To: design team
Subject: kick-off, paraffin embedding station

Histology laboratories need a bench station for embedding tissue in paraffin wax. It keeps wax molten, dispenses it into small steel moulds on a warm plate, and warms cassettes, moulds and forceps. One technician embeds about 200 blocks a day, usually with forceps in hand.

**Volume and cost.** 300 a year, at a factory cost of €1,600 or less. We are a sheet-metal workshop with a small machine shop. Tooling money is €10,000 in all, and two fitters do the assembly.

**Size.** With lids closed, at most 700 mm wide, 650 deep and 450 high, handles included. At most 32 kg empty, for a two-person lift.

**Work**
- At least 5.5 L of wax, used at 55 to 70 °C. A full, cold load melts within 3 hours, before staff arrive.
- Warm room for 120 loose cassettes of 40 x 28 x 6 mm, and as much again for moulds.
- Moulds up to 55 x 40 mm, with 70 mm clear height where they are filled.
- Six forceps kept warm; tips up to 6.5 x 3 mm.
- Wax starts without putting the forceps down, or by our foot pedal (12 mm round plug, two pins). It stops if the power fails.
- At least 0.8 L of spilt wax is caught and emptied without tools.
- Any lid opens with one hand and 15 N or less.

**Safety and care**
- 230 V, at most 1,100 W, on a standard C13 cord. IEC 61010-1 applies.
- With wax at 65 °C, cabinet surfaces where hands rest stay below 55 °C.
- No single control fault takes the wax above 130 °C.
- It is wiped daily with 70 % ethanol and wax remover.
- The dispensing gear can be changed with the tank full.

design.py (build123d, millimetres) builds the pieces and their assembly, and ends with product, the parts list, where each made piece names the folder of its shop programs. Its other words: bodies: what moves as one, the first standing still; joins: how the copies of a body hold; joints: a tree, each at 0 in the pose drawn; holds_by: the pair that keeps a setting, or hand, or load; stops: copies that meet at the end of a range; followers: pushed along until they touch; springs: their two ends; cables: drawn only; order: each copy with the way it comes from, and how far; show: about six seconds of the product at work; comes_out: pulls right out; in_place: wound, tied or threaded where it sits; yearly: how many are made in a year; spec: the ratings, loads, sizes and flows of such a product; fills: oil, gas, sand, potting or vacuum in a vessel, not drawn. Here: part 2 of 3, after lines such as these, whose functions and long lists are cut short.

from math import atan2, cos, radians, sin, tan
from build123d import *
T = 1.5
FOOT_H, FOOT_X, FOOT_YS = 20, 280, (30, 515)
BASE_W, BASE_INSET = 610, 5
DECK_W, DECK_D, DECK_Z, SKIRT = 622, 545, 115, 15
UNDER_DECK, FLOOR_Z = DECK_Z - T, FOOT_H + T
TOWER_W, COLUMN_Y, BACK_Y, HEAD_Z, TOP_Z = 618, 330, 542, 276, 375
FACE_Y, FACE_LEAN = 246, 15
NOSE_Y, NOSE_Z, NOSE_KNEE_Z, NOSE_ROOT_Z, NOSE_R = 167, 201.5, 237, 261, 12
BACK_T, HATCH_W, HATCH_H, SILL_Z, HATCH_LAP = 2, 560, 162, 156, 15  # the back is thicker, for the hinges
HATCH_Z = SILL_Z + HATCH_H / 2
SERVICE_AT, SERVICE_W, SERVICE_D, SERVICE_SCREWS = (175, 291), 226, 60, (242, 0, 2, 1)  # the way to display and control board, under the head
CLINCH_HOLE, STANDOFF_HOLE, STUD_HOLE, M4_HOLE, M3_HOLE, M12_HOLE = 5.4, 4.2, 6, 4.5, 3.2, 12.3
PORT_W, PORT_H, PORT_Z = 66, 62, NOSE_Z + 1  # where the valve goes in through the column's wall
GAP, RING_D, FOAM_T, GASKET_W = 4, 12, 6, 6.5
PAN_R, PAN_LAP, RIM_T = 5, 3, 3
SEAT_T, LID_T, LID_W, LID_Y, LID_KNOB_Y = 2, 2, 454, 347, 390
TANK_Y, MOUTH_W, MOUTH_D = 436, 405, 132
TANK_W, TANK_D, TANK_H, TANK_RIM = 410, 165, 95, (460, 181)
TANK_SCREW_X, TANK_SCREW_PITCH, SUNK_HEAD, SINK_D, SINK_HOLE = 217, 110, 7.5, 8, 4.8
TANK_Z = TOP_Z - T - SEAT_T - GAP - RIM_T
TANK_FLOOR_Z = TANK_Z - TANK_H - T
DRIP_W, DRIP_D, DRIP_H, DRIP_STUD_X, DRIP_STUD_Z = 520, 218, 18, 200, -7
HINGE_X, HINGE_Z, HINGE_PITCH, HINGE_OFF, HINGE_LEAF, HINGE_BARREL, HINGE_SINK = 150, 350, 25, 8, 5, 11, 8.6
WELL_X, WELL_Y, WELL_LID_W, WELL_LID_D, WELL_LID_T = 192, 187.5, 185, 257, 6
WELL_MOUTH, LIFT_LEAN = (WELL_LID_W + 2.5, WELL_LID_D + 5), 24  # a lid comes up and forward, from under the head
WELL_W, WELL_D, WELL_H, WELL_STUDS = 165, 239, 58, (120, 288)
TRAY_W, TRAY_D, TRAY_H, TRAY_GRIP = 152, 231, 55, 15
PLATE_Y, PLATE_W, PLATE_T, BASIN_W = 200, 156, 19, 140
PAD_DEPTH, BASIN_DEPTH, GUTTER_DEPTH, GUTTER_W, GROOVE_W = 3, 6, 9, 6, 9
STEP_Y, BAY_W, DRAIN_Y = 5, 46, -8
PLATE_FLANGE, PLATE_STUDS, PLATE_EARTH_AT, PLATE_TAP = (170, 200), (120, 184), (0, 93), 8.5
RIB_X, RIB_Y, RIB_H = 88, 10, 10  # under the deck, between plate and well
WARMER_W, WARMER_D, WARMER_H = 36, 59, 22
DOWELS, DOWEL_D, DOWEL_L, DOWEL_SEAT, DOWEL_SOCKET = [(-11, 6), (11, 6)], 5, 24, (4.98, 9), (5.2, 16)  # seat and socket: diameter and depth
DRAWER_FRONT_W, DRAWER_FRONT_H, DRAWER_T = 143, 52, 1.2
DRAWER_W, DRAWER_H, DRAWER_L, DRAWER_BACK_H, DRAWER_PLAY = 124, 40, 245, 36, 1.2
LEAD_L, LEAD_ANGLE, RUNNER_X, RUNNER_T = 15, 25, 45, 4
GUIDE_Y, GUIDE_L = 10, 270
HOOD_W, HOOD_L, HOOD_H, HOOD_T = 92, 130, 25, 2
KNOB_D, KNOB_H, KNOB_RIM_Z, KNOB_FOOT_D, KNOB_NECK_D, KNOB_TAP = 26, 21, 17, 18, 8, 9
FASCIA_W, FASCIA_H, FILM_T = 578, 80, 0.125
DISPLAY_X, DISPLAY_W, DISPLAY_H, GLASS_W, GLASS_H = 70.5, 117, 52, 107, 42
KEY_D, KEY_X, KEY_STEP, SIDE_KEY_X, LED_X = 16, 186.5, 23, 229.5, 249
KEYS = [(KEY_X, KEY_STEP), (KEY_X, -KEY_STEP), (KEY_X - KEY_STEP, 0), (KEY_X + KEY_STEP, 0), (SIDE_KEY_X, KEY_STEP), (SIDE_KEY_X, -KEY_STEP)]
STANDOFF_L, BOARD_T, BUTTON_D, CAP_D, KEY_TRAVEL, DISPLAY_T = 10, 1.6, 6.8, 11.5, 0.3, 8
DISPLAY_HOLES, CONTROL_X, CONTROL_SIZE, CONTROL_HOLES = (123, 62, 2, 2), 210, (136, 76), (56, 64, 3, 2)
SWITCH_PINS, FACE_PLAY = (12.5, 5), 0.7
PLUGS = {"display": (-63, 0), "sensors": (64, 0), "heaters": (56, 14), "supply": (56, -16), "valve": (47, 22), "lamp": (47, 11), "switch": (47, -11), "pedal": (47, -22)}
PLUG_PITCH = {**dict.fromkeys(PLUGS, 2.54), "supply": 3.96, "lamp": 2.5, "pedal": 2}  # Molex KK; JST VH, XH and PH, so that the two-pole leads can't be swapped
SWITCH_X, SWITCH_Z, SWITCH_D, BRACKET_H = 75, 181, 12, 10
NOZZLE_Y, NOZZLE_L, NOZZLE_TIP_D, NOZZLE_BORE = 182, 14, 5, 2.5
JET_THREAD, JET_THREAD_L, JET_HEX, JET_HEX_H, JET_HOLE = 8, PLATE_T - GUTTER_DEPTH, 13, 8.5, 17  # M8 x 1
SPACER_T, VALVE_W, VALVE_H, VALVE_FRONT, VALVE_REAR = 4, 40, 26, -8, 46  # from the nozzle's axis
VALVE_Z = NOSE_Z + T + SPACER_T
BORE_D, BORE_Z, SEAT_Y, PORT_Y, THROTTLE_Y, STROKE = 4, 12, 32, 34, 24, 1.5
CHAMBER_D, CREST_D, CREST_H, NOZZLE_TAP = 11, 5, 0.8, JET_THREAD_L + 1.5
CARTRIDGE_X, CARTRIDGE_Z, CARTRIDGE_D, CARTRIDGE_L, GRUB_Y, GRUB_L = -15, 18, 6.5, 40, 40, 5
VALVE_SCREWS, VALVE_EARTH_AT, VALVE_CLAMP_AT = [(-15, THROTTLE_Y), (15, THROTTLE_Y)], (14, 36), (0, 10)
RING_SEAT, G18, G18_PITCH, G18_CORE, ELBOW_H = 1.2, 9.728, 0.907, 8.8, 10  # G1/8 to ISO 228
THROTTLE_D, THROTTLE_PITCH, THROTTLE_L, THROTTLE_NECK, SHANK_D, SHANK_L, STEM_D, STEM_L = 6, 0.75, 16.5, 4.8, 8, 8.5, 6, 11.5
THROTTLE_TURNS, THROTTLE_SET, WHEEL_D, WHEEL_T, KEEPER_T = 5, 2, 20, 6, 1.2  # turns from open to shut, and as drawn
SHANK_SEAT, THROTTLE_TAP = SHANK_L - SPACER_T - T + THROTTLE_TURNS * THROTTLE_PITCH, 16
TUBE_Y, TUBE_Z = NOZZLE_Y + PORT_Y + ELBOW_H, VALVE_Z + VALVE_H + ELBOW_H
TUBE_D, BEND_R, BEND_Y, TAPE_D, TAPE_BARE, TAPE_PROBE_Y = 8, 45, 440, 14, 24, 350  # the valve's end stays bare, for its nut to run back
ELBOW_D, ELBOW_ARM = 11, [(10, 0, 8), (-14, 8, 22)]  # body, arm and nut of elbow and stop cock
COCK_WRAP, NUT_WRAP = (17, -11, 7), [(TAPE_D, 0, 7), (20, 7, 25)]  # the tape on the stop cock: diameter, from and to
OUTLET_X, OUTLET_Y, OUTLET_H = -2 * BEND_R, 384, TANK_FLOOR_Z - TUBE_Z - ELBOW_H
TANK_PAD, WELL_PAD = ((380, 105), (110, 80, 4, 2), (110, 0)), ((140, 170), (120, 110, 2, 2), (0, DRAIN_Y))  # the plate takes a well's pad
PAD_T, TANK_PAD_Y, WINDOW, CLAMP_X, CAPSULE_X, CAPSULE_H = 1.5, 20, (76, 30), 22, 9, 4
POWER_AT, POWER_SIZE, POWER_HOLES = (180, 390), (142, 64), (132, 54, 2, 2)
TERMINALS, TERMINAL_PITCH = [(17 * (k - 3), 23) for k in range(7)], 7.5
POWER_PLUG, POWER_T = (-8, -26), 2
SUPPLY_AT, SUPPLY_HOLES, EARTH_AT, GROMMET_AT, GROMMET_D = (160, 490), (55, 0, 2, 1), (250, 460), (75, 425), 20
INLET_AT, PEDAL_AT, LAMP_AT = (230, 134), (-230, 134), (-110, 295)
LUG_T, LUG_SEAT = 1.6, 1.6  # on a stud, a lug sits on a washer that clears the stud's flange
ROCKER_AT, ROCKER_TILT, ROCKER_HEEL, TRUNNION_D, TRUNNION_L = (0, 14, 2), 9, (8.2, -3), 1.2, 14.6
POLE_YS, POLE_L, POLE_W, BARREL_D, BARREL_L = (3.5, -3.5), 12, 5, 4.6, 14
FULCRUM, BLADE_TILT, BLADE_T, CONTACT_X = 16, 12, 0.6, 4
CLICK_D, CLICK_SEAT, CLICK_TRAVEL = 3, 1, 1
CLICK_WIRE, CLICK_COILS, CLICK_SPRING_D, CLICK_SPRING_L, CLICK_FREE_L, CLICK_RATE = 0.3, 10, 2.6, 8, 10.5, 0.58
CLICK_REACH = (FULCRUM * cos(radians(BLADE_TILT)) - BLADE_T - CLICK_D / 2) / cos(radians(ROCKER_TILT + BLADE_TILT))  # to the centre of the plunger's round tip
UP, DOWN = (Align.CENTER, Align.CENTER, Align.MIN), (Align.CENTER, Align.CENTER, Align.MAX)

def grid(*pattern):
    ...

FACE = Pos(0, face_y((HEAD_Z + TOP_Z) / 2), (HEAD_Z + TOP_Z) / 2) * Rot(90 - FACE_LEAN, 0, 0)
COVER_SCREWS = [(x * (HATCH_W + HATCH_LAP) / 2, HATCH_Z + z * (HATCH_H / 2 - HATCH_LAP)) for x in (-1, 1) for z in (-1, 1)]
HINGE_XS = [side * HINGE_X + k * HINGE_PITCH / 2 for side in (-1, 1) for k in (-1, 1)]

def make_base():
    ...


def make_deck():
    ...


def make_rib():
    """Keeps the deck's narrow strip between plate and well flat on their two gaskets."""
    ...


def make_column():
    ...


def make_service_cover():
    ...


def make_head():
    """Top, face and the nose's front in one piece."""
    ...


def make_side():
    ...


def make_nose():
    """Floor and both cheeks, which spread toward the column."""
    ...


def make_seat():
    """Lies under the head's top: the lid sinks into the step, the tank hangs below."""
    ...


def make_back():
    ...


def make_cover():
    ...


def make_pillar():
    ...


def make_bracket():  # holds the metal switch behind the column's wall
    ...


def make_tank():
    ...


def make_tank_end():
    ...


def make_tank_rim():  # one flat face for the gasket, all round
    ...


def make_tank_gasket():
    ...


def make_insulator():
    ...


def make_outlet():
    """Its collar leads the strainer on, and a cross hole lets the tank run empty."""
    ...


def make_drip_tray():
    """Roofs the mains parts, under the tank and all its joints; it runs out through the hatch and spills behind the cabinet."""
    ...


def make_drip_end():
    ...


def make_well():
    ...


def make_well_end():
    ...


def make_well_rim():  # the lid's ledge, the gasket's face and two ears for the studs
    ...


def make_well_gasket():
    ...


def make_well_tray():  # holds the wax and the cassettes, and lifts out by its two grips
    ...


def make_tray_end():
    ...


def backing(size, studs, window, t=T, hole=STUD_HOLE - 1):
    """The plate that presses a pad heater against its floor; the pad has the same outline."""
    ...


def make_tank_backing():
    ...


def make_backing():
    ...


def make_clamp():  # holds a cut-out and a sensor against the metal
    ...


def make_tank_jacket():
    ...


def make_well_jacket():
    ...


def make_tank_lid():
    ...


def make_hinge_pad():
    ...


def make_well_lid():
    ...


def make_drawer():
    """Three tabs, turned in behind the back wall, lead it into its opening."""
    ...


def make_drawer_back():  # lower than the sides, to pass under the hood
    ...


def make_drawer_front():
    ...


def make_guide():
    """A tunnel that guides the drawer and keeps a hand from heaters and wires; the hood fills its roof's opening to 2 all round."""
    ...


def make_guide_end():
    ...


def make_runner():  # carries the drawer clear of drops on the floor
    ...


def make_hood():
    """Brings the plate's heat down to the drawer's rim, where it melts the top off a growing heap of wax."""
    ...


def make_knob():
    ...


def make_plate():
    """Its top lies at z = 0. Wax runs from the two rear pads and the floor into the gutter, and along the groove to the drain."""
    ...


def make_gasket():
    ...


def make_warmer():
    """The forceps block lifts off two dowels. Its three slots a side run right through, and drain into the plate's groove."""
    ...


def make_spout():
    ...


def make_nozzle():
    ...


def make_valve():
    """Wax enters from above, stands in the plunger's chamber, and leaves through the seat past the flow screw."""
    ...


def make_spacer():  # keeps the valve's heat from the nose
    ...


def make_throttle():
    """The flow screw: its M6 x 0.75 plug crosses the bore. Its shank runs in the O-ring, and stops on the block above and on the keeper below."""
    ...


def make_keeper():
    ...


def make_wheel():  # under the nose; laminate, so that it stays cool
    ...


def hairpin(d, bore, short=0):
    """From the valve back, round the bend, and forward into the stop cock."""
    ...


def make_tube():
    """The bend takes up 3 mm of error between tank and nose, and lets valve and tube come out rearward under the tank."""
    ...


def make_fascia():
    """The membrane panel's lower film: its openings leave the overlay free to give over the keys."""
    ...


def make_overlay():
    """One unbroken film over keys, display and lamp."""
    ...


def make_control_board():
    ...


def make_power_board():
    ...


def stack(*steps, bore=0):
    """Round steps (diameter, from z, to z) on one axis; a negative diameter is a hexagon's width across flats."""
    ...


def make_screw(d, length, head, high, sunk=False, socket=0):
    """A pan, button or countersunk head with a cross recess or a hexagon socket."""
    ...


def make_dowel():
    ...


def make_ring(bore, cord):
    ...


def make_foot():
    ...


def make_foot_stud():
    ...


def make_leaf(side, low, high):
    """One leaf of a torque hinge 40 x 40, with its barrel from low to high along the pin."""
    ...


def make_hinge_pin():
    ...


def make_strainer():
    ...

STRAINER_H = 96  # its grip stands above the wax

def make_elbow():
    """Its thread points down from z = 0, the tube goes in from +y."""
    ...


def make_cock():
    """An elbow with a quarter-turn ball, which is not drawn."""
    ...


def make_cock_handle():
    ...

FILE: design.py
def make_tape():
    """Wound close on the feed tube, over its cut-out and sensor, and on round the stop cock's nut and body; the turns are drawn as one sleeve."""
    with BuildPart() as tape:
        add(hairpin(TAPE_D, TUBE_D, TAPE_BARE))
        with BuildSketch(Plane.XZ.offset(-TAPE_PROBE_Y)):
            RectangleRounded(TAPE_D + 2 * CAPSULE_H, TAPE_D, 4)
            Circle(TUBE_D / 2, mode=Mode.SUBTRACT)
        extrude(amount=10)
        with Locations((0, TAPE_PROBE_Y + 2)):
            Box(TUBE_D + 2 * CAPSULE_H, 24, 8.4, mode=Mode.SUBTRACT)
        with Locations((OUTLET_X, OUTLET_Y)):
            add([stack(COCK_WRAP), REARWARD * stack(*NUT_WRAP, bore=TUBE_D)])
            add([stack((ELBOW_D, *COCK_WRAP[1:])), REARWARD * stack(*ELBOW_ARM)], mode=Mode.SUBTRACT)
    return tape.part


def make_lamp():
    """Its eyeball is aimed at the mould under the nozzle."""
    with BuildPart() as lamp:
        add(stack((12, -24, 0), (18, 0, 2)))
        Sphere(8, arc_size1=0, align=UP)
        with BuildSketch(Plane((0, 0, 0), z_dir=(-LAMP_AT[0], LAMP_AT[1] - NOZZLE_Y, HEAD_Z - DECK_Z)).offset(6)):
            Circle(4.5)
        extrude(amount=5)
    return lamp.part


def make_operator():
    """The solenoid's guide tube and core; z runs back from the valve's seat."""
    face = VALVE_REAR - SEAT_Y
    with BuildPart() as tube:
        add(stack((12, face - 6, face), (-19, face, face + 4), (10, face + 4, face + 32), (-14, face + 32, face + 36)))
        Cylinder(4, PLUNGER_L + STROKE, align=UP, mode=Mode.SUBTRACT)
    return tube.part


PLUNGER_L, TIP_T, SPRING_SEAT = 36, 2, 26


def make_plunger():
    with BuildPart() as plunger:
        add(stack((7.8, TIP_T - 0.2, PLUNGER_L)))
        add(stack((4.6, SPRING_SEAT, PLUNGER_L)), mode=Mode.SUBTRACT)
    return plunger.part


def make_heater(pad):
    """A silicone pad that hangs under z = 0; the patch for its leads lies at one end of its window."""
    with BuildPart() as heater:
        add(backing(*pad, PAD_T, STUD_HOLE + 1))
        with Locations(pad[2]), Locations((-WINDOW[0] / 2, 0)):
            Box(12, 20, PAD_T, align=(Align.MIN, Align.CENTER, Align.MAX))
            with Locations((7, 0)):
                Box(10, 20, PAD_T + 2, align=DOWN)
    return heater.part


def make_capsule(wide, long):
    with BuildPart() as capsule:
        Box(wide, long, CAPSULE_H, align=DOWN)
        fillet(capsule.edges().filter_by(Axis.Y).group_by(Axis.Z)[0], 1)
    return capsule.part


def make_display():
    with BuildPart() as display:
        Box(130, 70, BOARD_T, align=DOWN)
        with GridLocations(*DISPLAY_HOLES):
            Hole(M3_HOLE / 2)
        Box(DISPLAY_W, DISPLAY_H, DISPLAY_T, align=UP)
        with Locations((0, 0, DISPLAY_T - 2)):
            Box(GLASS_W, GLASS_H, 3, align=UP, mode=Mode.SUBTRACT)
    return display.part


def make_glass():
    with BuildPart() as glass:
        Box(GLASS_W, GLASS_H, 2, align=DOWN)
    return glass.part


def make_switch():
    with BuildPart() as switch:
        Box(12, 12, 3.5, align=UP)
        add(stack((BUTTON_D + 0.2, 2.7 - KEY_TRAVEL, 3.5)), mode=Mode.SUBTRACT)
        with GridLocations(*SWITCH_PINS, 2, 2), Locations((0, 0, 1.3)):
            Box(0.3, 1, 4.8, align=DOWN)
        with GridLocations(SWITCH_PINS[0] - 0.5, SWITCH_PINS[1], 2, 2), Locations((0, 0, 1.3)):
            Box(0.6, 1, 0.3, align=DOWN)
    return switch.part


def make_led():
    with BuildPart() as led:
        add(stack((3.8, 5.3, 6.3), (3, 6.3, STANDOFF_L)))
        fillet(led.edges().group_by(Axis.Z)[-1], 1.4)
        with GridLocations(2.54, 0, 2, 1), Locations((0, 0, -3)):
            Box(0.5, 0.5, 8.3, align=UP)
    return led.part


def make_supply():
    with BuildPart() as supply:
        with Locations((-7, 0)):
            Box(64, 51, 28, align=UP)
        Box(78, 51, 1.5, align=UP)
        with Locations((31, -3.5)):
            Box(12, 39.6, 15, align=UP)
            with GridLocations(0, 7.62, 1, 6):
                Box(12, 1.5, 23, align=UP)
        with Locations((-7, 0, 28)), GridLocations(8, 8, 6, 4):
            Hole(2.5, 1)
        with GridLocations(*SUPPLY_HOLES):  # M3; a screw may enter 2
            Cylinder(1.5, 3, align=UP, mode=Mode.SUBTRACT)
    return supply.part


def make_inlet():
    """Its pins, tabs, knife edges and fixed contacts are drawn as one with the housing."""
    floor, slope = Vector(*ROCKER_HEEL).rotate(Axis.Z, -ROCKER_TILT).Y, tan(radians(BLADE_TILT))
    with BuildPart() as inlet:
        Box(31, 51.5, 3, align=UP)
        Box(27.1, 47.1, 24, align=DOWN)
        with BuildSketch(Plane.XY.offset(3)), Locations((0, -13.5)):
            Polygon((-12.3, -8.3), (12.3, -8.3), (12.3, 3.3), (7.3, 8.3), (-7.3, 8.3), (-12.3, 3.3), align=None)
            with Locations((-7, -2), (7, -2), (0, 2)):
                Rectangle(2, 4, mode=Mode.SUBTRACT)
        extrude(amount=-16.5, mode=Mode.SUBTRACT)
        with BuildSketch(Plane.XY.offset(3)):  # the fuse drawer
            Rectangle(24, 8)
            Rectangle(23, 7, mode=Mode.SUBTRACT)
        extrude(amount=-1.5, mode=Mode.SUBTRACT)
        with Locations(ROCKER_AT):  # the well's floor stops the rocker both ways
            Box(19.2, 13, -2 * floor, mode=Mode.SUBTRACT)
            Cylinder(TRUNNION_D / 2 + 0.05, TRUNNION_L + 0.4, rotation=(90, 0, 0), mode=Mode.SUBTRACT)
        with BuildSketch(*[Plane(Pos(0, y) * Pos(*ROCKER_AT) * FORWARD) for y in POLE_YS]):  # a chamber for each pole: fixed contact at -x, knife edge, dead rest at +x
            Polygon((0, 0), (0, -FULCRUM), (1, -FULCRUM - 2), (CONTACT_X, -FULCRUM - 2), *[(x, -FULCRUM - x * slope) for x in (CONTACT_X, POLE_L / 2)], (POLE_L / 2, 0), align=None)
            mirror(about=Plane.YZ)
        extrude(amount=POLE_W / 2, both=True, mode=Mode.SUBTRACT)
        with Locations((0, 0, -24)), Locations(*INLET_TABS):
            Box(0.8, 4.8, 8, align=DOWN)
        with BuildSketch(Plane.XZ):  # snaps
            Polygon((13.25, -BACK_T - 0.1), (13.25, -BACK_T - 7), (14.5, -BACK_T - 0.1), align=None)
            mirror(about=Plane.YZ)
        extrude(amount=4, both=True)
    return inlet.part


INLET_TABS = [(-7, -15.5), (7, -15.5), (0, -11.5), *[(x, ROCKER_AT[1] + y) for x in (CONTACT_X, -CONTACT_X) for y in POLE_YS]]  # L, N, earth; L and N to the knife edges, and from the fixed contacts


def make_rocker():
    with BuildPart() as rocker:
        with BuildSketch(Plane.XZ):
            Polygon((-8.8, 3.2), (0, 1.8), (8.8, 3.2), ROCKER_HEEL, (-ROCKER_HEEL[0], ROCKER_HEEL[1]), align=None)
        extrude(amount=6.3, both=True)
        Cylinder(TRUNNION_D / 2, TRUNNION_L, rotation=(90, 0, 0))
        with Locations(*[(0, y, -CLICK_SEAT) for y in POLE_YS]):
            Cylinder(BARREL_D / 2, BARREL_L - CLICK_SEAT, align=DOWN)
            Cylinder(CLICK_D / 2 + 0.05, BARREL_L, align=DOWN, mode=Mode.SUBTRACT)
    return rocker.part


def make_click_plunger():
    with BuildPart() as plunger:
        add(stack((CLICK_D, -CLICK_REACH, -CLICK_SEAT - CLICK_SPRING_L)))
        with Locations((0, 0, -CLICK_REACH)):
            Sphere(CLICK_D / 2)
    return plunger.part


def make_blade():  # its chamber keeps it on the knife edge
    with BuildPart() as blade:
        Box(POLE_L - 0.4, POLE_W - 0.4, BLADE_T, align=UP)
    return blade.part


def make_socket():  # for a foot switch, which is sold apart like the mains cord
    with BuildPart() as socket:
        add(stack((12, -6.5, 9.5), (15, -2, 0)))
        add(stack((9.6, 1, 9.5)), mode=Mode.SUBTRACT)
        with GridLocations(5.4, 0, 2, 1):
            add(stack((1, -10, 7.5)))
    return socket.part


def make_lug():
    with BuildPart() as lug:
        Cylinder(4, LUG_T, align=UP)
        with Locations((2, 0)):
            Box(4.2, 8, LUG_T, align=UP)
        Hole(2.15)
        with BuildSketch(Plane.YZ.offset(4)), Locations((0, LUG_T / 2)):
            RectangleRounded(8, LUG_T, 0.32)
        with BuildSketch(Plane.YZ.offset(7)), Locations((0, 2.1)):
            RectangleRounded(4.2, 4.2, 2.08)
        loft()
        with Locations(Pos(7, 0, 2.1) * Rot(0, 90, 0)):
            Cylinder(2.1, 7, align=UP)
            Cylinder(1.3, 7, align=UP, mode=Mode.SUBTRACT)
        with Locations((8.3, 0, 4.2)):
            Cylinder(0.8, 4.2, mode=Mode.SUBTRACT)
    return lug.part


def make_edge_strip():
    with BuildPart() as strip:
        Box(5, T + 2, PORT_H - 8)
        with Locations((0.5, 0)):
            Box(4, T, PORT_H, mode=Mode.SUBTRACT)
    return strip.part


def make_grommet():
    """A snap bushing: four barbed fingers under a flange."""
    with BuildPart() as grommet:
        add(stack((GROMMET_D + 3, 0, 1.6), (GROMMET_D - 0.1, -10, 0)))
        with Locations((0, 0, -T - 0.1)):
            Cone(GROMMET_D / 2 - 0.1, GROMMET_D / 2 + 0.5, 5, align=DOWN)
        Hole(GROMMET_D / 2 - 1.2)
        with PolarLocations(GROMMET_D / 2, 4):
            Box(5, 3, 10, align=DOWN, mode=Mode.SUBTRACT)
    return grommet.part


def weld_stud(d, length):
    with BuildPart() as stud:
        add(stack((d + 1.5, 0, 1), (d * 0.88, 1, 2), (d, 2, length)))
        chamfer(stud.edges().group_by(Axis.Z)[-1], 0.1 * d)
    return stud.part


# ---------------------------------------------------------------- places

FLIP, REARWARD, FORWARD = Rot(180, 0, 0), Rot(-90, 0, 0), Rot(90, 0, 0)
TANK = Pos(0, TANK_Y, TANK_Z)
DRIP = Pos(0, COLUMN_Y + 2 * T + DRIP_D / 2, SILL_Z + T + DRIP_H)
DRIP_STUDS = [DRIP * Pos(side * DRIP_STUD_X, -DRIP_D / 2 - T, DRIP_STUD_Z) * REARWARD for side in (-1, 1)]
COCK = Pos(OUTLET_X, OUTLET_Y, TANK_FLOOR_Z - OUTLET_H) * Rot(0, 180, 0)
STRAINER = Pos(OUTLET_X, OUTLET_Y, TANK_FLOOR_Z + T)
SERVICE = Pos(*SERVICE_AT, HEAD_Z)
WELLS = [Pos(side * WELL_X, WELL_Y, UNDER_DECK - GAP - RIM_T) for side in (-1, 1)]
LIDS = [at * Pos(0, 0, RIM_T) for at in WELLS]
TRAYS = [at * Pos(0, 0, TRAY_H + T - WELL_H) for at in WELLS]
PLATE = Pos(0, PLATE_Y, DECK_Z)
WARMER = PLATE * Pos(0, STEP_Y, -BASIN_DEPTH)
VALVE = Pos(0, NOZZLE_Y, VALVE_Z)
THROTTLE = Pos(0, NOZZLE_Y + THROTTLE_Y, NOSE_Z + THROTTLE_SET * THROTTLE_PITCH)
WHEEL = THROTTLE * Pos(0, 0, WHEEL_T / 2 - STEM_L)
SEAT = VALVE * Pos(0, SEAT_Y, BORE_Z) * REARWARD
CONTROL = FACE * Pos(CONTROL_X, 0, -STANDOFF_L - BOARD_T)
DISPLAY = FACE * Pos(DISPLAY_X, 0, -STANDOFF_L)
POWER = Pos(*POWER_AT, UNDER_DECK + STANDOFF_L)
SUPPLY = Pos(*SUPPLY_AT, DECK_Z)
# Earth studs, each lug along x. On the deck: the inlet's own, and five for supply, base, rear cover, tank and valve; under it three for wells and plate;
# then those on base, rear cover, tank and wells
EARTHS = [Pos(*EARTH_AT, DECK_Z) * Rot(0, 0, 120), *[Pos(90 - 30 * k, 500, DECK_Z) * Rot(0, 0, -90) for k in range(5)],
          *[Pos(x, 380, UNDER_DECK) * FLIP * Rot(0, 0, 90) for x in (-100, 100, 0)],
          Pos(150, 370, FLOOR_Z) * Rot(0, 0, 90), Pos(-100, BACK_Y, HATCH_Z + DRIP_H / 2) * FORWARD * Rot(0, 0, 180), TANK * Pos(TANK_W / 2 + T, 40, -50) * Rot(0, 90, 0),
          *[at * Pos(side * (WELL_W / 2 + T), 70, -30) * Rot(0, side * 90, 0) * Rot(0, 0, 90) for at, side in zip(WELLS, (1, -1))]]
LUGS = [*[at * Pos(0, 0, LUG_SEAT) for at in EARTHS], VALVE * Pos(*VALVE_EARTH_AT, VALVE_H) * Rot(0, 0, 90), PLATE * Pos(*PLATE_EARTH_AT, -PLATE_T) * FLIP * Rot(0, 0, -90)]
INLET = Pos(INLET_AT[0], BACK_Y, INLET_AT[1]) * REARWARD * Rot(0, 0, 90)
PIVOT = INLET * Pos(*ROCKER_AT)
ROCKER = PIVOT * Rot(0, -ROCKER_TILT, 0)
BARRELS = [ROCKER * Pos(0, y) for y in POLE_YS]
BLADES = [PIVOT * Pos(0, y, -FULCRUM) * Rot(0, BLADE_TILT, 0) for y in POLE_YS]
PEDAL = Pos(PEDAL_AT[0], BACK_Y - BACK_T, PEDAL_AT[1]) * REARWARD
LAMP = Pos(*LAMP_AT, HEAD_Z) * FLIP
PROBE = Pos(SWITCH_X, COLUMN_Y, SWITCH_Z) * REARWARD
DRAWER_FRONT = Pos(0, BASE_INSET, FOOT_H + DRAWER_FRONT_H / 2) * FORWARD
DRAWER = Pos(0, BASE_INSET + DRAWER_L / 2, FLOOR_Z + RUNNER_T + DRAWER_T + DRAWER_H) * Rot(0, 0, 90)
HINGES = [Pos(side * HINGE_X, BACK_Y + HINGE_OFF, HINGE_Z) * REARWARD * Rot(0, 0, -90) for side in (-1, 1)]
FEET = [Pos(x, y) for x in (-FOOT_X, FOOT_X) for y in FOOT_YS]
TANK_SCREWS = [TANK * at for at in grid(2 * TANK_SCREW_X, TANK_SCREW_PITCH)]
# The zones are tank, both wells, plate, valve and feed tube. The first four have a pad heater, the first five a clamp over cut-out and sensor
PADS = [(TANK * Pos(0, TANK_PAD_Y, -TANK_H - T), TANK_PAD), *[(at * Pos(0, 0, -WELL_H - T), WELL_PAD) for at in WELLS], (PLATE * Pos(0, 0, -PLATE_T), WELL_PAD)]
WINDOWS = [at * Pos(*window) for at, (_, _, window) in PADS]
CLAMPS = [*[at * Pos(CLAMP_X, 0) for at in WINDOWS], VALVE * Pos(*VALVE_CLAMP_AT, VALVE_H) * Rot(0, 180, 0)]
CUT_OUTS, SENSORS = [[*[at * Pos(side * CAPSULE_X, 0) for at in CLAMPS], Pos(side * TUBE_D / 2, TAPE_PROBE_Y, TUBE_Z) * Rot(0, -side * 90, 0)] for side in (1, -1)]
HOOD = PLATE * Pos(0, 0, -PLATE_T - PAD_T - T - HOOD_T)
# Each stud under the floor of tank or well, and the thickness that its nut clamps
PAD_STUDS = [(at * FLIP, t) for (floor, pad), clamp in zip(PADS[:3], CLAMPS) for at, t in (*[(floor * at, PAD_T + T) for at in grid(*pad[1])], (clamp, CAPSULE_H + T))]
# Each stud under the deck, and the thickness that lies between its two rings
STUDS = [*[(well * at * Pos(0, 0, RIM_T + GAP) * FLIP, RIM_T) for well in WELLS for at in grid(*WELL_STUDS)], *[(PLATE * at * Pos(0, 0, -T) * FLIP, PLATE_T - T - GAP) for at in grid(*PLATE_STUDS)]]
RINGS = [*[at * Pos(0, 0, RIM_T) for at in TANK_SCREWS], *[at for at, _ in STUDS], *[at * Pos(0, 0, GAP + t) for at, t in STUDS]]
# Each knob's panel, from its inner face, and that panel's thickness
KNOBS = [(Pos(0, LID_KNOB_Y, TOP_Z - T), LID_T), *[(at, WELL_LID_T) for at in LIDS], (DRAWER_FRONT, DRAWER_T)]
# Each standoff's end, looking away from the sheet, and the thickness of its board
POSTS = [*[(DISPLAY * at * FLIP, BOARD_T) for at in grid(*DISPLAY_HOLES)], *[(CONTROL * Pos(0, 0, BOARD_T) * at * FLIP, BOARD_T) for at in grid(*CONTROL_HOLES)],
         *[(POWER * at, POWER_T) for at in grid(*POWER_HOLES)]]
KEY_SEATS = [FACE * Pos(*at, -STANDOFF_L) for at in KEYS]


def both_ends(places, length, z=0):
    return [at * Rot(0, 0, a) * Pos(length / 2, 0, z) for at in places for a in (180, 0)]


if __name__ == "__main__":
    side, pillar, foot, knob, lug, edge_strip, runner = make_side(), make_pillar(), make_foot(), make_knob(), make_lug(), make_edge_strip(), make_runner()
    tank_end, well, well_end, well_jacket, well_lid, hinge_pad = make_tank_end(), make_well(), make_well_end(), make_well_jacket(), make_well_lid(), make_hinge_pad()
    drip_end, well_rim, well_gasket, well_tray, tray_end = make_drip_end(), make_well_rim(), make_well_gasket(), make_well_tray(), make_tray_end()
    insulator, backing_plate, clamp, switch, button = make_insulator(), make_backing(), make_clamp(), make_switch(), stack((BUTTON_D, 2.7, 5), (CAP_D, 5, STANDOFF_L))
    fixed_leaf, moving_leaf, hinge_pin, foot_stud = make_leaf(-1, -20, 4.8), make_leaf(1, 5, 20), make_hinge_pin(), make_foot_stud()
    well_heater, cut_out, sensor = make_heater(WELL_PAD), make_capsule(8, 20), make_capsule(5, 12)
    m3x4, m3x6, m4x8, m4x12 = make_screw(3, 4, 5.6, 2.4), make_screw(3, 6, 5.7, 1.65, socket=2), make_screw(4, 8, 8, 3.1), make_screw(4, 12, 8, 3.1)
    m4x16, sunk = make_screw(4, 16, 7.6, 2.2, socket=2.5), {length: make_screw(4, length, SUNK_HEAD, 0, True) for length in (10, 12, 20)}
    m3_washer, m6_washer, lock_washer = stack((7, 0, 0.5), bore=3.2), stack((12, 0, LUG_SEAT), bore=6.4), stack((8, 0, 0.5), bore=4.3)
    grub, dowel, rib = stack((3, -GRUB_L, 0)), make_dowel(), make_rib()
    click_plunger, click_spring, blade = make_click_plunger(), stack((CLICK_SPRING_D, 0, CLICK_SPRING_L), bore=CLICK_SPRING_D - 2 * CLICK_WIRE), make_blade()
    sunk_y = BACK_Y + HINGE_OFF + HINGE_LEAF - (HINGE_SINK - SUNK_HEAD) / 2
    clinch, standoff = stack((CLINCH_HOLE, -0.9, 0), (7.9, 0, 2), bore=4), stack((STANDOFF_HOLE, 0, STANDOFF_L), bore=3)
    nut, plain_nut, thin_nut = stack((10, 0, 1), (-7, 1, 4.6), bore=4), stack((-7, 0, 3.2), bore=4), stack((-18, 0, 6), bore=SWITCH_D)
    stud, pillar_stud = {length: weld_stud(4, length) for length in (10, 12, 20, 30)}, weld_stud(6, 12)
    assembly = Compound(children=[
        Pos() * make_base(),  # Base-1
        Pos() * make_deck(),  # Deck-1
        *[Pos(s * RIB_X, RIB_Y, UNDER_DECK) * rib for s in (-1, 1)],  # Deck rib
        Pos() * make_column(),  # Column-1
        Pos() * make_head(),  # Head-1
        Pos() * make_nose(),  # Nose-1
        *[Pos(s * (TOWER_W - T) / 2, 0) * side for s in (-1, 1)],  # Side
        Pos(0, TANK_Y, TOP_Z - T) * make_seat(),  # Tank seat-1
        Pos(0, BACK_Y) * make_back(),  # Back-1
        Pos(0, BACK_Y) * make_cover(),  # Rear cover-1
        *[Pos(x, BACK_Y + T, z) * REARWARD * m4x8 for x, z in COVER_SCREWS],  # Cover screw
        *[Pos(x, BACK_Y - BACK_T, z) * FORWARD * clinch for x, z in COVER_SCREWS],  # Back nut
        SERVICE * make_service_cover(),  # Service cover-1
        *[SERVICE * at * Pos(0, 0, -T) * FLIP * m4x8 for at in grid(*SERVICE_SCREWS)],  # Service screw
        *[SERVICE * at * Pos(0, 0, T) * clinch for at in grid(*SERVICE_SCREWS)],  # Service nut
        *[at * Pos(0, 0, UNDER_DECK) * FLIP * pillar_stud for at in FEET],  # Pillar stud
        *[at * Pos(0, 0, (UNDER_DECK + FLOOR_Z) / 2) * pillar for at in FEET],  # Pillar
        *[at * Pos(0, 0, FOOT_H) * foot for at in FEET],  # Foot
        *[at * Pos(0, 0, FOOT_H) * foot_stud for at in FEET],  # Foot stud
        Pos(0, 0, FLOOR_Z) * make_guide(),  # Guide-1
        Pos(0, GUIDE_Y + GUIDE_L - PAN_LAP, FLOOR_Z) * FLIP * Rot(0, 0, 90) * make_guide_end(),  # Guide end-1
        *[Pos(s * RUNNER_X, GUIDE_Y, FLOOR_Z) * runner for s in (-1, 1)],  # Runner
        DRAWER * make_drawer(),  # Drawer pan-1
        DRAWER * Pos(DRAWER_L / 2 - PAN_LAP - DRAWER_T, 0, DRAWER_BACK_H - DRAWER_H) * make_drawer_back(),  # Drawer back-1
        DRAWER_FRONT * make_drawer_front(),  # Drawer front-1
        TANK * make_tank(),  # Tank-1
        *[at * tank_end for at in both_ends([TANK], TANK_W)],  # Tank end
        TANK * Pos(0, 0, RIM_T / 2) * make_tank_rim(),  # Tank rim-1
        TANK * Pos(0, 0, RIM_T + GAP / 2) * make_tank_gasket(),  # Tank gasket-1
        *[at * insulator for at in RINGS],  # Insulating ring
        *[at * FLIP * clinch for at in TANK_SCREWS],  # Tank nut
        *[at * Pos(0, 0, RIM_T + GAP + SEAT_T - (SINK_D - SUNK_HEAD) / 2) * sunk[12] for at in TANK_SCREWS],  # Tank screw
        Pos(OUTLET_X, OUTLET_Y, TANK_FLOOR_Z) * make_outlet(),  # Outlet-1
        STRAINER * make_strainer(),  # Strainer-1
        TANK * make_tank_jacket(),  # Tank jacket-1
        DRIP * make_drip_tray(),  # Drip tray-1
        *[at * drip_end for at in both_ends([DRIP], DRIP_W)],  # Drip tray end
        *[at * stud[10] for at in DRIP_STUDS],  # Drip tray stud
        *[at * Pos(0, 0, T) * m6_washer for at in DRIP_STUDS],  # Drip tray washer
        *[at * Pos(0, 0, T + LUG_SEAT) * nut for at in DRIP_STUDS],  # Drip tray nut
        Pos() * make_tank_lid(),  # Tank lid-1
        *[Pos(x, BACK_Y + HINGE_OFF - LID_T, HINGE_Z + HINGE_PITCH / 2) * FORWARD * clinch for x in HINGE_XS],  # Lid nut
        *[at * Pos(-HINGE_PITCH / 2, 0, -HINGE_OFF) * Rot(0, 0, 90) * hinge_pad for at in HINGES],  # Hinge pad
        *[at * fixed_leaf for at in HINGES],  # Hinge leaf
        *[at * moving_leaf for at in HINGES],  # Hinge flap
        *[at * hinge_pin for at in HINGES],  # Hinge pin
        *[Pos(x, sunk_y, HINGE_Z - HINGE_PITCH / 2) * REARWARD * sunk[20] for x in HINGE_XS],  # Hinge screw
        *[Pos(x, BACK_Y - BACK_T, HINGE_Z - HINGE_PITCH / 2) * FORWARD * nut for x in HINGE_XS],  # Hinge nut
        *[Pos(x, sunk_y, HINGE_Z + HINGE_PITCH / 2) * REARWARD * sunk[10] for x in HINGE_XS],  # Lid screw
        *[at * well for at in WELLS],  # Well
        *[at * well_end for at in both_ends(WELLS, WELL_W)],  # Well end
        *[at * well_rim for at in WELLS],  # Well rim
        *[at * Pos(0, 0, GAP / 2) * well_gasket for at in LIDS],  # Well gasket
        *[at * well_tray for at in TRAYS],  # Well tray
        *[at * tray_end for at in both_ends(TRAYS, TRAY_W, -T)],  # Well tray end
        *[at * well_jacket for at in WELLS],  # Well jacket
        *[at * well_lid for at in LIDS],  # Well lid
        *[at * Pos(0, 0, t) * knob for at, t in KNOBS],  # Knob
        *[at * FLIP * m4x8 for at, _ in KNOBS[::3]],  # Knob screw
        *[at * FLIP * m4x12 for at in LIDS],  # Long knob screw
        *[at * stud[20] for at, _ in STUDS[:8]],  # Well stud
        *[at * stud[30] for at, _ in STUDS[8:]],  # Plate stud
        *[at * Pos(0, 0, t + 2 * GAP) * nut for at, t in STUDS],  # Nut
        *[at * stud[10] for at in EARTHS[:-3]],  # Earth stud
        *[at * stud[12] for at in EARTHS[-3:]],  # Pan earth stud
        *[at * m6_washer for at in EARTHS],  # Earth washer
        *[at * lug for at in LUGS],  # Earth lug
        *[at * Pos(0, 0, LUG_T) * lock_washer for at in LUGS],  # Lock washer
        *[at * Pos(0, 0, LUG_T + 0.5) * plain_nut for at in LUGS[:-2]],  # Earth nut
        *[at * Pos(0, 0, LUG_T + 0.5) * m4x8 for at in LUGS[-2:]],  # Earth screw
        PLATE * make_plate(),  # Work plate-1
        PLATE * Pos(0, 0, -T - GAP / 2) * make_gasket(),  # Gasket-1
        WARMER * make_warmer(),  # Forceps block-1
        *[WARMER * Pos(*at, -DOWEL_SEAT[1]) * dowel for at in DOWELS],  # Dowel
        PLATE * Pos(0, DRAIN_Y, -PLATE_T) * make_spout(),  # Spout-1
        HOOD * make_hood(),  # Drawer hood-1
        VALVE * make_valve(),  # Valve block-1
        VALVE * make_spacer(),  # Valve spacer-1
        Pos(0, NOZZLE_Y, NOSE_Z) * make_keeper(),  # Keeper-1
        *[Pos(x, NOZZLE_Y + y, NOSE_Z - KEEPER_T) * FLIP * m4x16 for x, y in VALVE_SCREWS],  # Valve screw
        VALVE * make_nozzle(),  # Nozzle-1
        VALVE * Pos(0, 0, RING_SEAT / 2) * make_ring(8, 1.5),  # Nozzle ring-1
        THROTTLE * make_throttle(),  # Flow screw-1
        WHEEL * make_wheel(),  # Thumbwheel-1
        VALVE * Pos(0, THROTTLE_Y, 1) * make_ring(SHANK_D, 1.5),  # Stem ring-1
        SEAT * Pos(0, 0, VALVE_REAR - SEAT_Y - RING_SEAT / 2) * make_ring(12, 1.5),  # Solenoid ring-1
        SEAT * make_operator(),  # Solenoid tube-1
        SEAT * Pos(0, 0, VALVE_REAR - SEAT_Y) * stack((22, 4, 32), bore=10),  # Solenoid coil-1
        SEAT * make_plunger(),  # Plunger-1
        SEAT * stack((6.5, -0.2, TIP_T - 0.2)),  # Plunger seal-1
        SEAT * Pos(0, 0, SPRING_SEAT) * stack((4.2, 0, PLUNGER_L + STROKE - SPRING_SEAT), bore=3.4),  # Plunger spring-1
        VALVE * Pos(0, PORT_Y, VALVE_H) * make_elbow(),  # Elbow-1
        COCK * make_cock(),  # Stop cock-1
        COCK * make_cock_handle(),  # Cock handle-1

        Pos(0, 0, TUBE_Z) * make_tube(),  # Feed tube-1
        Pos(0, 0, TUBE_Z) * make_tape(),  # Tube heater-1
        VALVE * Pos(CARTRIDGE_X, VALVE_REAR - CARTRIDGE_L, CARTRIDGE_Z) * REARWARD * stack((CARTRIDGE_D - 0.04, 0, CARTRIDGE_L)),  # Valve heater-1
        VALVE * Pos(CARTRIDGE_X, GRUB_Y, CARTRIDGE_Z + CARTRIDGE_D / 2 + GRUB_L) * grub,  # Set screw-1
        WHEEL * Pos(STEM_D / 2 + GRUB_L, 0) * Rot(0, 90, 0) * grub,  # Set screw-2
        PADS[0][0] * make_heater(TANK_PAD),  # Tank heater-1
        *[at * well_heater for at, _ in PADS[1:3]],  # Well heater
        PADS[3][0] * well_heater,  # Plate heater-1
        PADS[0][0] * Pos(0, 0, -PAD_T) * make_tank_backing(),  # Tank backing-1
        *[at * Pos(0, 0, -PAD_T) * backing_plate for at, _ in PADS[1:]],  # Backing
        *[at * Pos(0, 0, -CAPSULE_H) * clamp for at in CLAMPS],  # Probe clamp
        *[at * stud[12] for at, _ in PAD_STUDS],  # Pad stud
        *[at * Pos(0, 0, t) * nut for at, t in PAD_STUDS],  # Pad nut
        *[HOOD * at * FLIP * m4x12 for at in grid(*WELL_PAD[1])],  # Pad screw
        *[at * Pos(0, 0, -CAPSULE_H - T) * FLIP * m4x12 for at in CLAMPS[3:]],  # Probe screw
        *[at * cut_out for at in CUT_OUTS],  # Cut-out
        *[at * sensor for at in SENSORS],  # Sensor
        FACE * make_fascia(),  # Fascia-1
        FACE * Pos(0, 0, FILM_T) * make_overlay(),  # Overlay-1
        DISPLAY * make_display(),  # Display-1
        DISPLAY * Pos(0, 0, DISPLAY_T) * make_glass(),  # Display glass-1
        CONTROL * make_control_board(),  # Control board-1
        *[at * switch for at in KEY_SEATS],  # Key switch
        *[at * button for at in KEY_SEATS],  # Key button
        FACE * Pos(LED_X, 0, -STANDOFF_L) * make_led(),  # LED-1
        POWER * make_power_board(),  # Power board-1
        *[at * Pos(0, 0, -STANDOFF_L) * standoff for at, _ in POSTS],  # Standoff
        *[at * Pos(0, 0, t) * m3x6 for at, t in POSTS],  # Board screw
        SUPPLY * make_supply(),  # Supply-1
        *[SUPPLY * at * Pos(0, 0, -T) * FLIP * m3_washer for at in grid(*SUPPLY_HOLES)],  # Supply washer
        *[SUPPLY * at * Pos(0, 0, -T - 0.5) * FLIP * m3x4 for at in grid(*SUPPLY_HOLES)],  # Supply screw
        INLET * make_inlet(),  # Inlet-1
        ROCKER * make_rocker(),  # Mains rocker-1
        *[at * click_plunger for at in BARRELS],  # Rocker plunger
        *[at * Pos(0, 0, -CLICK_SEAT - CLICK_SPRING_L) * click_spring for at in BARRELS],  # Rocker spring
        *[at * blade for at in BLADES],  # Contact blade
        PEDAL * make_socket(),  # Pedal socket-1
        PEDAL * stack((-14, BACK_T, BACK_T + 2), bore=12),  # Socket nut-1
        LAMP * make_lamp(),  # Work lamp-1
        LAMP * stack((-15, -T - 2.5, -T), bore=12),  # Lamp nut-1
        Pos(SWITCH_X, COLUMN_Y + T, SWITCH_Z) * make_bracket(),  # Switch bracket-1
        PROBE * stack((SWITCH_D, -1, 42), (10.6, 42, 58.5)),  # Metal switch-1
        PROBE * stack((SWITCH_D, -1.5, -1)),  # Switch face-1
        *[PROBE * Pos(0, 0, T + BRACKET_H + z) * thin_nut for z in (-6, T)],  # Switch nut
        Pos(*GROMMET_AT, DECK_Z) * make_grommet(),  # Grommet-1
        *[Pos(0, COLUMN_Y + T / 2, PORT_Z + PORT_H / 2) * Rot(0, 0, a) * Pos(PORT_W / 2 + 1.5, 0) * edge_strip for a in (180, 0)],  # Edge strip
    ])


# ---------------------------------------------------------------- product

def made(material, finish, *names, **more):
    return {name: {"folder": name.lower().replace(" ", "_"), "material": material, "finish": finish, **more} for name in names}


def unit(name, material, finish, grams, *threads, **more):
    return {"bought": name, "material": material, "finish": finish, "grams": grams, **({"threads": list(threads)} if threads else {}), **more}


def thread(male, d, pitch, z0, z1, x=0, y=0):
    return {"male": male, "d": d, "pitch": pitch, "from": [x, y, z0], "to": [x, y, z1]}


def each(name, last, first=1):
    return [f"{name}-{k}" for k in range(first, last + 1)]


def join(how, ones, others):
    """Each of the first copies is joined to its share of the others."""
    ones, others = [[c] if isinstance(c, str) else c for c in (ones, others)]
    return [[a, others[k * len(others) // len(ones)], how] for k, a in enumerate(ones)]


def put(copies, *path):
    """The moves that lead from its place outward."""
    return {"put": [copies] if isinstance(copies, str) else copies, "path": [list(move) for move in path]}


def welded_pan(name, k):
    """The steps that close the k-th trough of that name with its two ends."""
    return [put(f"{name}-{k}", UPWARD), put(f"{name} end-{2 * k - 1}", (-60, 0, 0)), put(f"{name} end-{2 * k}", (60, 0, 0))]


def heated(pan, heater, plate, zone, first, last):
    """The steps that give tank or well its earth, heater, cut-out, sensor and jacket, on the pad studs first to last."""
    outward = (-60 if zone == 3 else 60, 0, 0)
    return [put(each("Pad stud", last, first), DOWNWARD), put(f"Pan earth stud-{zone}", outward), *[put(f"{name}-{11 + zone}", outward) for name in ON_STUD],
            put([heater, f"Cut-out-{zone}", f"Sensor-{zone}"], DOWNWARD), put([plate, f"Probe clamp-{zone}"], DOWNWARD), put(each("Pad nut", last, first), DOWNWARD),
            put(pan.replace("-", " jacket-"), (0, 0, -120)), put(pan.replace("-", " gasket-"), UPWARD)]


def point(place, x=0, y=0, z=0):
    return [round(v, 2) for v in (place * Pos(x, y, z)).position]


def wire(d, colour, *points):
    p = [Vector(*q) for q in points]
    ways = [(b - a).normalized() for a, b in zip([p[0], *p], [*p[1:], p[-1]])]
    return {"d": d, "finish": colour + " plastic", "through": [["frame", [round(v, 2) for v in a], [round(v, 3) for v in w]] for a, w in zip(p, ways)]}


def drop(place, x, y, z, by=12):
    """A wire's last two points, square to the face that it ends on."""
    return [point(place, x, y, z + by), point(place, x, y, z)]


def plug(name, pin=0):
    """From a plug on the control board back to the column's wall."""
    x, y = PLUGS[name]
    return [*drop(CONTROL, x, y + PLUG_PITCH[name] * pin, 0, -18)[::-1], (CONTROL_X + x - pin, COLUMN_Y + 4, HEAD_Z + 20), (CONTROL_X + x - pin, COLUMN_Y + 14, HEAD_Z - 25)]


def terminal(block, side):
    """From a screw terminal's mouth on the power board, back and up; side 1 is the live."""
    x, y = TERMINALS[block]
    return [point(POWER, x + side * TERMINAL_PITCH / 2, y + dy, POWER_T + z) for dy, z in ((4, 4), (14, 6), (22, 16))]


def tail(capsule, x, half):
    """To the end of a cut-out or sensor that is twice half long."""
    return [point(capsule, x, half + y, z) for y, z in ((2, -11), (2, -3), (0, -2))]


def riser(y, side=1):
    """From under the drip tray round its end; a dip over the tray sheds drops."""
    return [(side * (DRIP_W / 2 + x), y, SILL_Z + z) for x, z in ((5, -10), (24, 10), (10, 36), (-20, 26))]


def run(zone, k):
    """The way of wire k to a zone, from the grommet or from over the drip tray."""
    down = [(GROMMET_AT[0] + 3.2 * (k - 1), GROMMET_AT[1] + 3.2 * (zone - 2), DECK_Z + z) for z in (22, 0, -25)]
    side = 1 if k == 2 else -1
    return [[(150, 440 + 3 * k, 225)], *[[*down, (x + 3 * k, 350, 40), (x + 3 * k, 315, 30), (x + 3 * k, 215, 29)] for x in (-WELL_X, WELL_X)],
            [*down, (20 + 3 * k, 310, 80), (3 * k, 240, 78)],
            [(60, 410 + 3 * k, 205), (22 * side, 350, 216 + 3 * k), (20 * side, 290, 222 + 3 * k), *[(19 * side, 235, 242), (16 * side, 214, 245)] * (k != 1)],
            [(60, 400 + 3 * k, 220), (-16 * side, 375, 226)]][zone]


def harness():
    """Each heater lies in series with its cut-out between a switched live and neutral; each sensor has a twin lead.

    Mains wires are silicone insulated; low-voltage wires run in sleeving, and the bundles are tied every 100; ties and sleeving are not drawn.
    """
    cartridge = VALVE * Pos(CARTRIDGE_X, VALVE_REAR, CARTRIDGE_Z) * REARWARD
    leads = [[*[drop(at, 7 - WINDOW[0] / 2, 6 * s, -PAD_T - 2, -10) for at in WINDOWS], drop(cartridge, 1.3 * s, 0, 0),
              drop(Pos(0, TAPE_PROBE_Y + 25, TUBE_Z), 0, 4 * s, -TAPE_D / 2, -6)] for s in (-1, 1)]
    links = [*[[point(at, 0, 18, -16)] for at in WINDOWS], [(-14, 216, 244), (-17, 246, 238)], [(18, 366, 232)]]
    below = lambda y: [*riser(y)[-2::-1], (230, y - 8, 144)]
    wires = []
    for zone, (cut_out, sensor) in enumerate(zip(CUT_OUTS, SENSORS)):
        in_base = zone in (1, 2, 3)
        ways = [[*([] if in_base else riser(425 + 4 * zone + 2 * k)), *run(zone, k)] for k in (0, 1)]
        wires += [wire(1.6, "brown", *terminal(zone, 1), *ways[0], *tail(cut_out, 2, 10)),
                  wire(1.6, "brown", *tail(cut_out, -2, 10)[::-1], *links[zone], *leads[0][zone]),
                  wire(1.6, "blue", *terminal(zone, -1), *ways[1], *leads[1][zone]),
                  wire(2, "grey", *plug("sensors", 2 * zone - 5), *([*below(350 + 2 * zone), (100, 350, 144)] if in_base else [(230, 360 + 3 * zone, 215)]), *run(zone, 2), *tail(sensor, 0, 6))]
    tab = lambda k: drop(INLET, *INLET_TABS[k], -32, -15)[::-1]
    screw = lambda k: [point(SUPPLY, 46, 7.62 * (k - 2) - 3.5, 28), *drop(SUPPLY, 31, 7.62 * (k - 2) - 3.5, 15, 10)]
    mains = [terminal(6, s)[::-1] for s in (1, -1)]
    ends = [[point(at, 28, 0, 6), point(at, 14, 0, 2.1)] for at in LUGS]
    # Each earth wire's way, and the lug on the deck that it ends in. The wires to base and rear cover are slack; the bare drip tray is bonded by its own two studs
    earths = [(tab(2), 0), ([*screw(2)[::-1], (210, 455, 146), (110, 455, 135)], 1),
              ([*ends[9][::-1], (150, 450, 60), *[(GROMMET_AT[0], GROMMET_AT[1] + 6.4, DECK_Z + z) for z in (-25, 0, 22)], (62, 450, 135)], 2),
              ([*ends[10][::-1], (-170, 505, 200), *riser(500, -1)[::-1], (10, 445, 140)], 3), ([*ends[11][::-1], (216, 472, 235), *riser(456)[::-1], (20, 445, 146)], 4),
              ([*ends[14][::-1], (17, 290, 232), (16, 345, 222), (60, 425, 205), *riser(451)[::-1], (-10, 440, 146)], 5),
              (ends[12][::-1], 6), (ends[13][::-1], 7), (ends[15][::-1], 8)]
    return [*wires,
            wire(2.2, "brown", *tab(0), *tab(3)[::-1]), wire(2.2, "blue", *tab(1), *tab(4)[::-1]),
            wire(2.2, "brown", *tab(5), *mains[0]), wire(2.2, "blue", *tab(6), *mains[1]),
            wire(2.2, "brown", *tab(5), *screw(0)), wire(2.2, "blue", *tab(6), *screw(1)),
            *[wire(3.4, "green and yellow", *way, *ends[k]) for way, k in earths],
            *[wire(1.6, colour, *plug("supply", s / 2), (295 + s, 400, 190), (290 + s, 470, 148), (235, 485, 148), *screw(k)) for colour, s, k in (("black", -1, 3), ("red", 1, 4))],
            wire(4, "grey", *plug("heaters"), *below(366), *drop(POWER, *POWER_PLUG, POWER_T, 18)),
            wire(4, "grey", *plug("display")[:2], *drop(DISPLAY, 55, 0, -BOARD_T, -18)),
            *[wire(1.6, colour, *plug("valve", s / 2), (60, 345, 235 + 2 * s), (18, 335, 215 + 2 * s), *drop(SEAT, 9, 3 * s, VALVE_REAR - SEAT_Y + 32)) for colour, s in (("red", -1), ("black", 1))],
            *[wire(1.6, colour, *plug("lamp", s / 2)[:2], (150, 320 + 2 * s, 330), *drop(LAMP, 2.4 * s, 0, -24, -15)) for colour, s in (("red", -1), ("black", 1))],
            wire(4, "black", *plug("switch"), (130, 410, 195), *drop(PROBE, 0, 0, 58.5, 20)),
            *[wire(1.6, colour, *plug("pedal", s / 2), *below(360 + s), (60, 350 + s, 144), *drop(PEDAL, 2.7 * s, 0, -10, -20)) for colour, s in (("white", -1), ("black", 1))]]


WHITE = "white paint"
HINGE, TACT, SOLENOID = "torque hinge 40 x 40, left, 0.8 N m, for M4", "tactile switch 12 x 12 x 10 with a round cap, through-hole, 2.6 N", "solenoid valve operator M12 x 1, normally closed, 12 V 5 W, class H coil, with plunger, FKM seal and spring"
LCD, PROXIMITY = "graphic LCD module 19264, 192 x 64 dots, lit, SPI, 5 V", "inductive sensor M12, flush, 2 mm, NPN 6 to 36 V"
MAINS = ("IEC appliance inlet with two-pole rocker switch and fuse, C14, 10 A, snap-in, 2 mm; "  # the fuse is 5 x 20, 6.3 A
         f"its coil springs: wire {CLICK_WIRE}, free length {CLICK_FREE_L}, {CLICK_COILS} active coils, {CLICK_RATE} N/mm")
FOOT, BALL_VALVE = "rubber foot with stud 40 x 20, M8 x 23, 75 kg", "stainless mini angle ball valve R1/8 to 8 mm compression, PTFE seats, T handle, 150 C"
SUNK = "countersunk screw DIN 965 M4 x {}, cross recess, stainless"
OUT = Vector(0, -cos(radians(FACE_LEAN)), sin(radians(FACE_LEAN)))
UPWARD, DOWNWARD, BACKWARD = (0, 0, 60), (0, 0, -60), (0, 60, 0)
FROM_HEAD, FROM_BAY = [(0, 0, -130), (0, -350, 0)], [(0, 0, 70), (0, 220, 0)]  # out through the service opening, and through the hatch
LID_AXIS = [0, BACK_Y + HINGE_OFF + HINGE_BARREL / 2, HINGE_Z]
ON_STUD = ("Earth washer", "Earth lug", "Lock washer", "Earth nut")
THROTTLE_RANGE = [-360 * THROTTLE_SET, 360 * (THROTTLE_TURNS - THROTTLE_SET)]
# What lifts out: its place and its joint; the copy that is gripped, where, and its weight in N
HANDS, LID_WAY = ((1, "left"), (2, "right")), [0, -sin(radians(LIFT_LEAN)), cos(radians(LIFT_LEAN))]
LIFTS = {**{f"{hand} lid": (LIDS[k - 1], {"range": [0, 100], "axis": LID_WAY, "loose": True}, f"Knob-{k + 1}", (0, 0, WELL_LID_T + KNOB_RIM_Z), 4.3) for k, hand in HANDS},
         **{f"{hand} tray": (TRAYS[k - 1], {"range": [0, 70], "after": {f"{hand} lid": 100}, "loose": True}, f"Well tray-{k}", (0, TRAY_GRIP / 2 - TRAY_D / 2, 0), 3.4) for k, hand in HANDS},
         "forceps block": (WARMER, {"range": [0, DOWEL_L - DOWEL_SEAT[1] - 1], "lifts_off": True}, "Forceps block-1", (0, 20, WARMER_H), 1.1),
         "strainer": (STRAINER, {"range": [0, 110], "after": {"tank lid": 100}, "comes_out": True, "holds_by": "hand"}, "Strainer-1", (0, 0, STRAINER_H), 0.15)}

product = {
    "name": "Tissue embedding centre",
    "yearly": 300,
    "pieces": {
        **made("steel DC01", WHITE, "Base", "Deck", "Deck rib", "Column", "Head", "Nose", "Side", "Tank seat", "Back", "Rear cover", "Service cover", "Guide", "Guide end", "Switch bracket"),
        **made("aluminium 5052-H32", WHITE, "Tank lid"),
        **made("aluminium 5052-H32", "black anodised aluminium", "Tank", "Tank end", "Tank rim"),
        **made("aluminium 5052-H32", "aluminium", "Well", "Well end", "Well rim", "Well tray", "Well tray end", "Drip tray", "Drip tray end", "Tank backing", "Backing", "Probe clamp", "Drawer hood"),
        **made("aluminium 6061-T6", "black anodised aluminium", "Outlet"),
        **made("aluminium 6061-T6", "aluminium", "Pillar", "Forceps block", "Hinge pad"),
        **made("aluminium 6061-T6", "aluminium", "Work plate", threads=[thread(False, JET_THREAD, 1, -PLATE_T, -GUTTER_DEPTH, y=DRAIN_Y)]),
        **made("aluminium 6061-T6", "aluminium", "Valve block", threads=[thread(False, JET_THREAD, 1, RING_SEAT, NOZZLE_TAP), thread(False, THROTTLE_D, THROTTLE_PITCH, SHANK_SEAT, THROTTLE_TAP, y=THROTTLE_Y)]),
        **made("stainless steel 303", "stainless steel", "Nozzle", "Spout", threads=[thread(True, JET_THREAD, 1, 2, JET_THREAD_L)]),
        **made("stainless steel 303", "stainless steel", "Flow screw", threads=[thread(True, THROTTLE_D, THROTTLE_PITCH, SHANK_L + 2, THROTTLE_L)]),
        **made("stainless steel 304", "stainless steel", "Drawer pan", "Drawer back", "Drawer front", "Feed tube", "Keeper"),
        **made("brass C360", "chrome", "Knob"),
        **made("PET", "black plastic", "Fascia"),
        **made("PET", "clear", "Overlay", flexible=True),
        **made("phenolic laminate", "black plastic", "Well lid", "Thumbwheel"),
        **made("phenolic laminate", "brown plastic", "Valve spacer", "Insulating ring", "Runner"),
        **made("foam", "grey foam", "Gasket", "Tank gasket", "Well gasket", "Tank jacket", "Well jacket"),  # soft closed-cell silicone sponge, 35 kPa at a third, good to 200 C
        **made("FR4", "green plastic", "Control board", "Power board"),
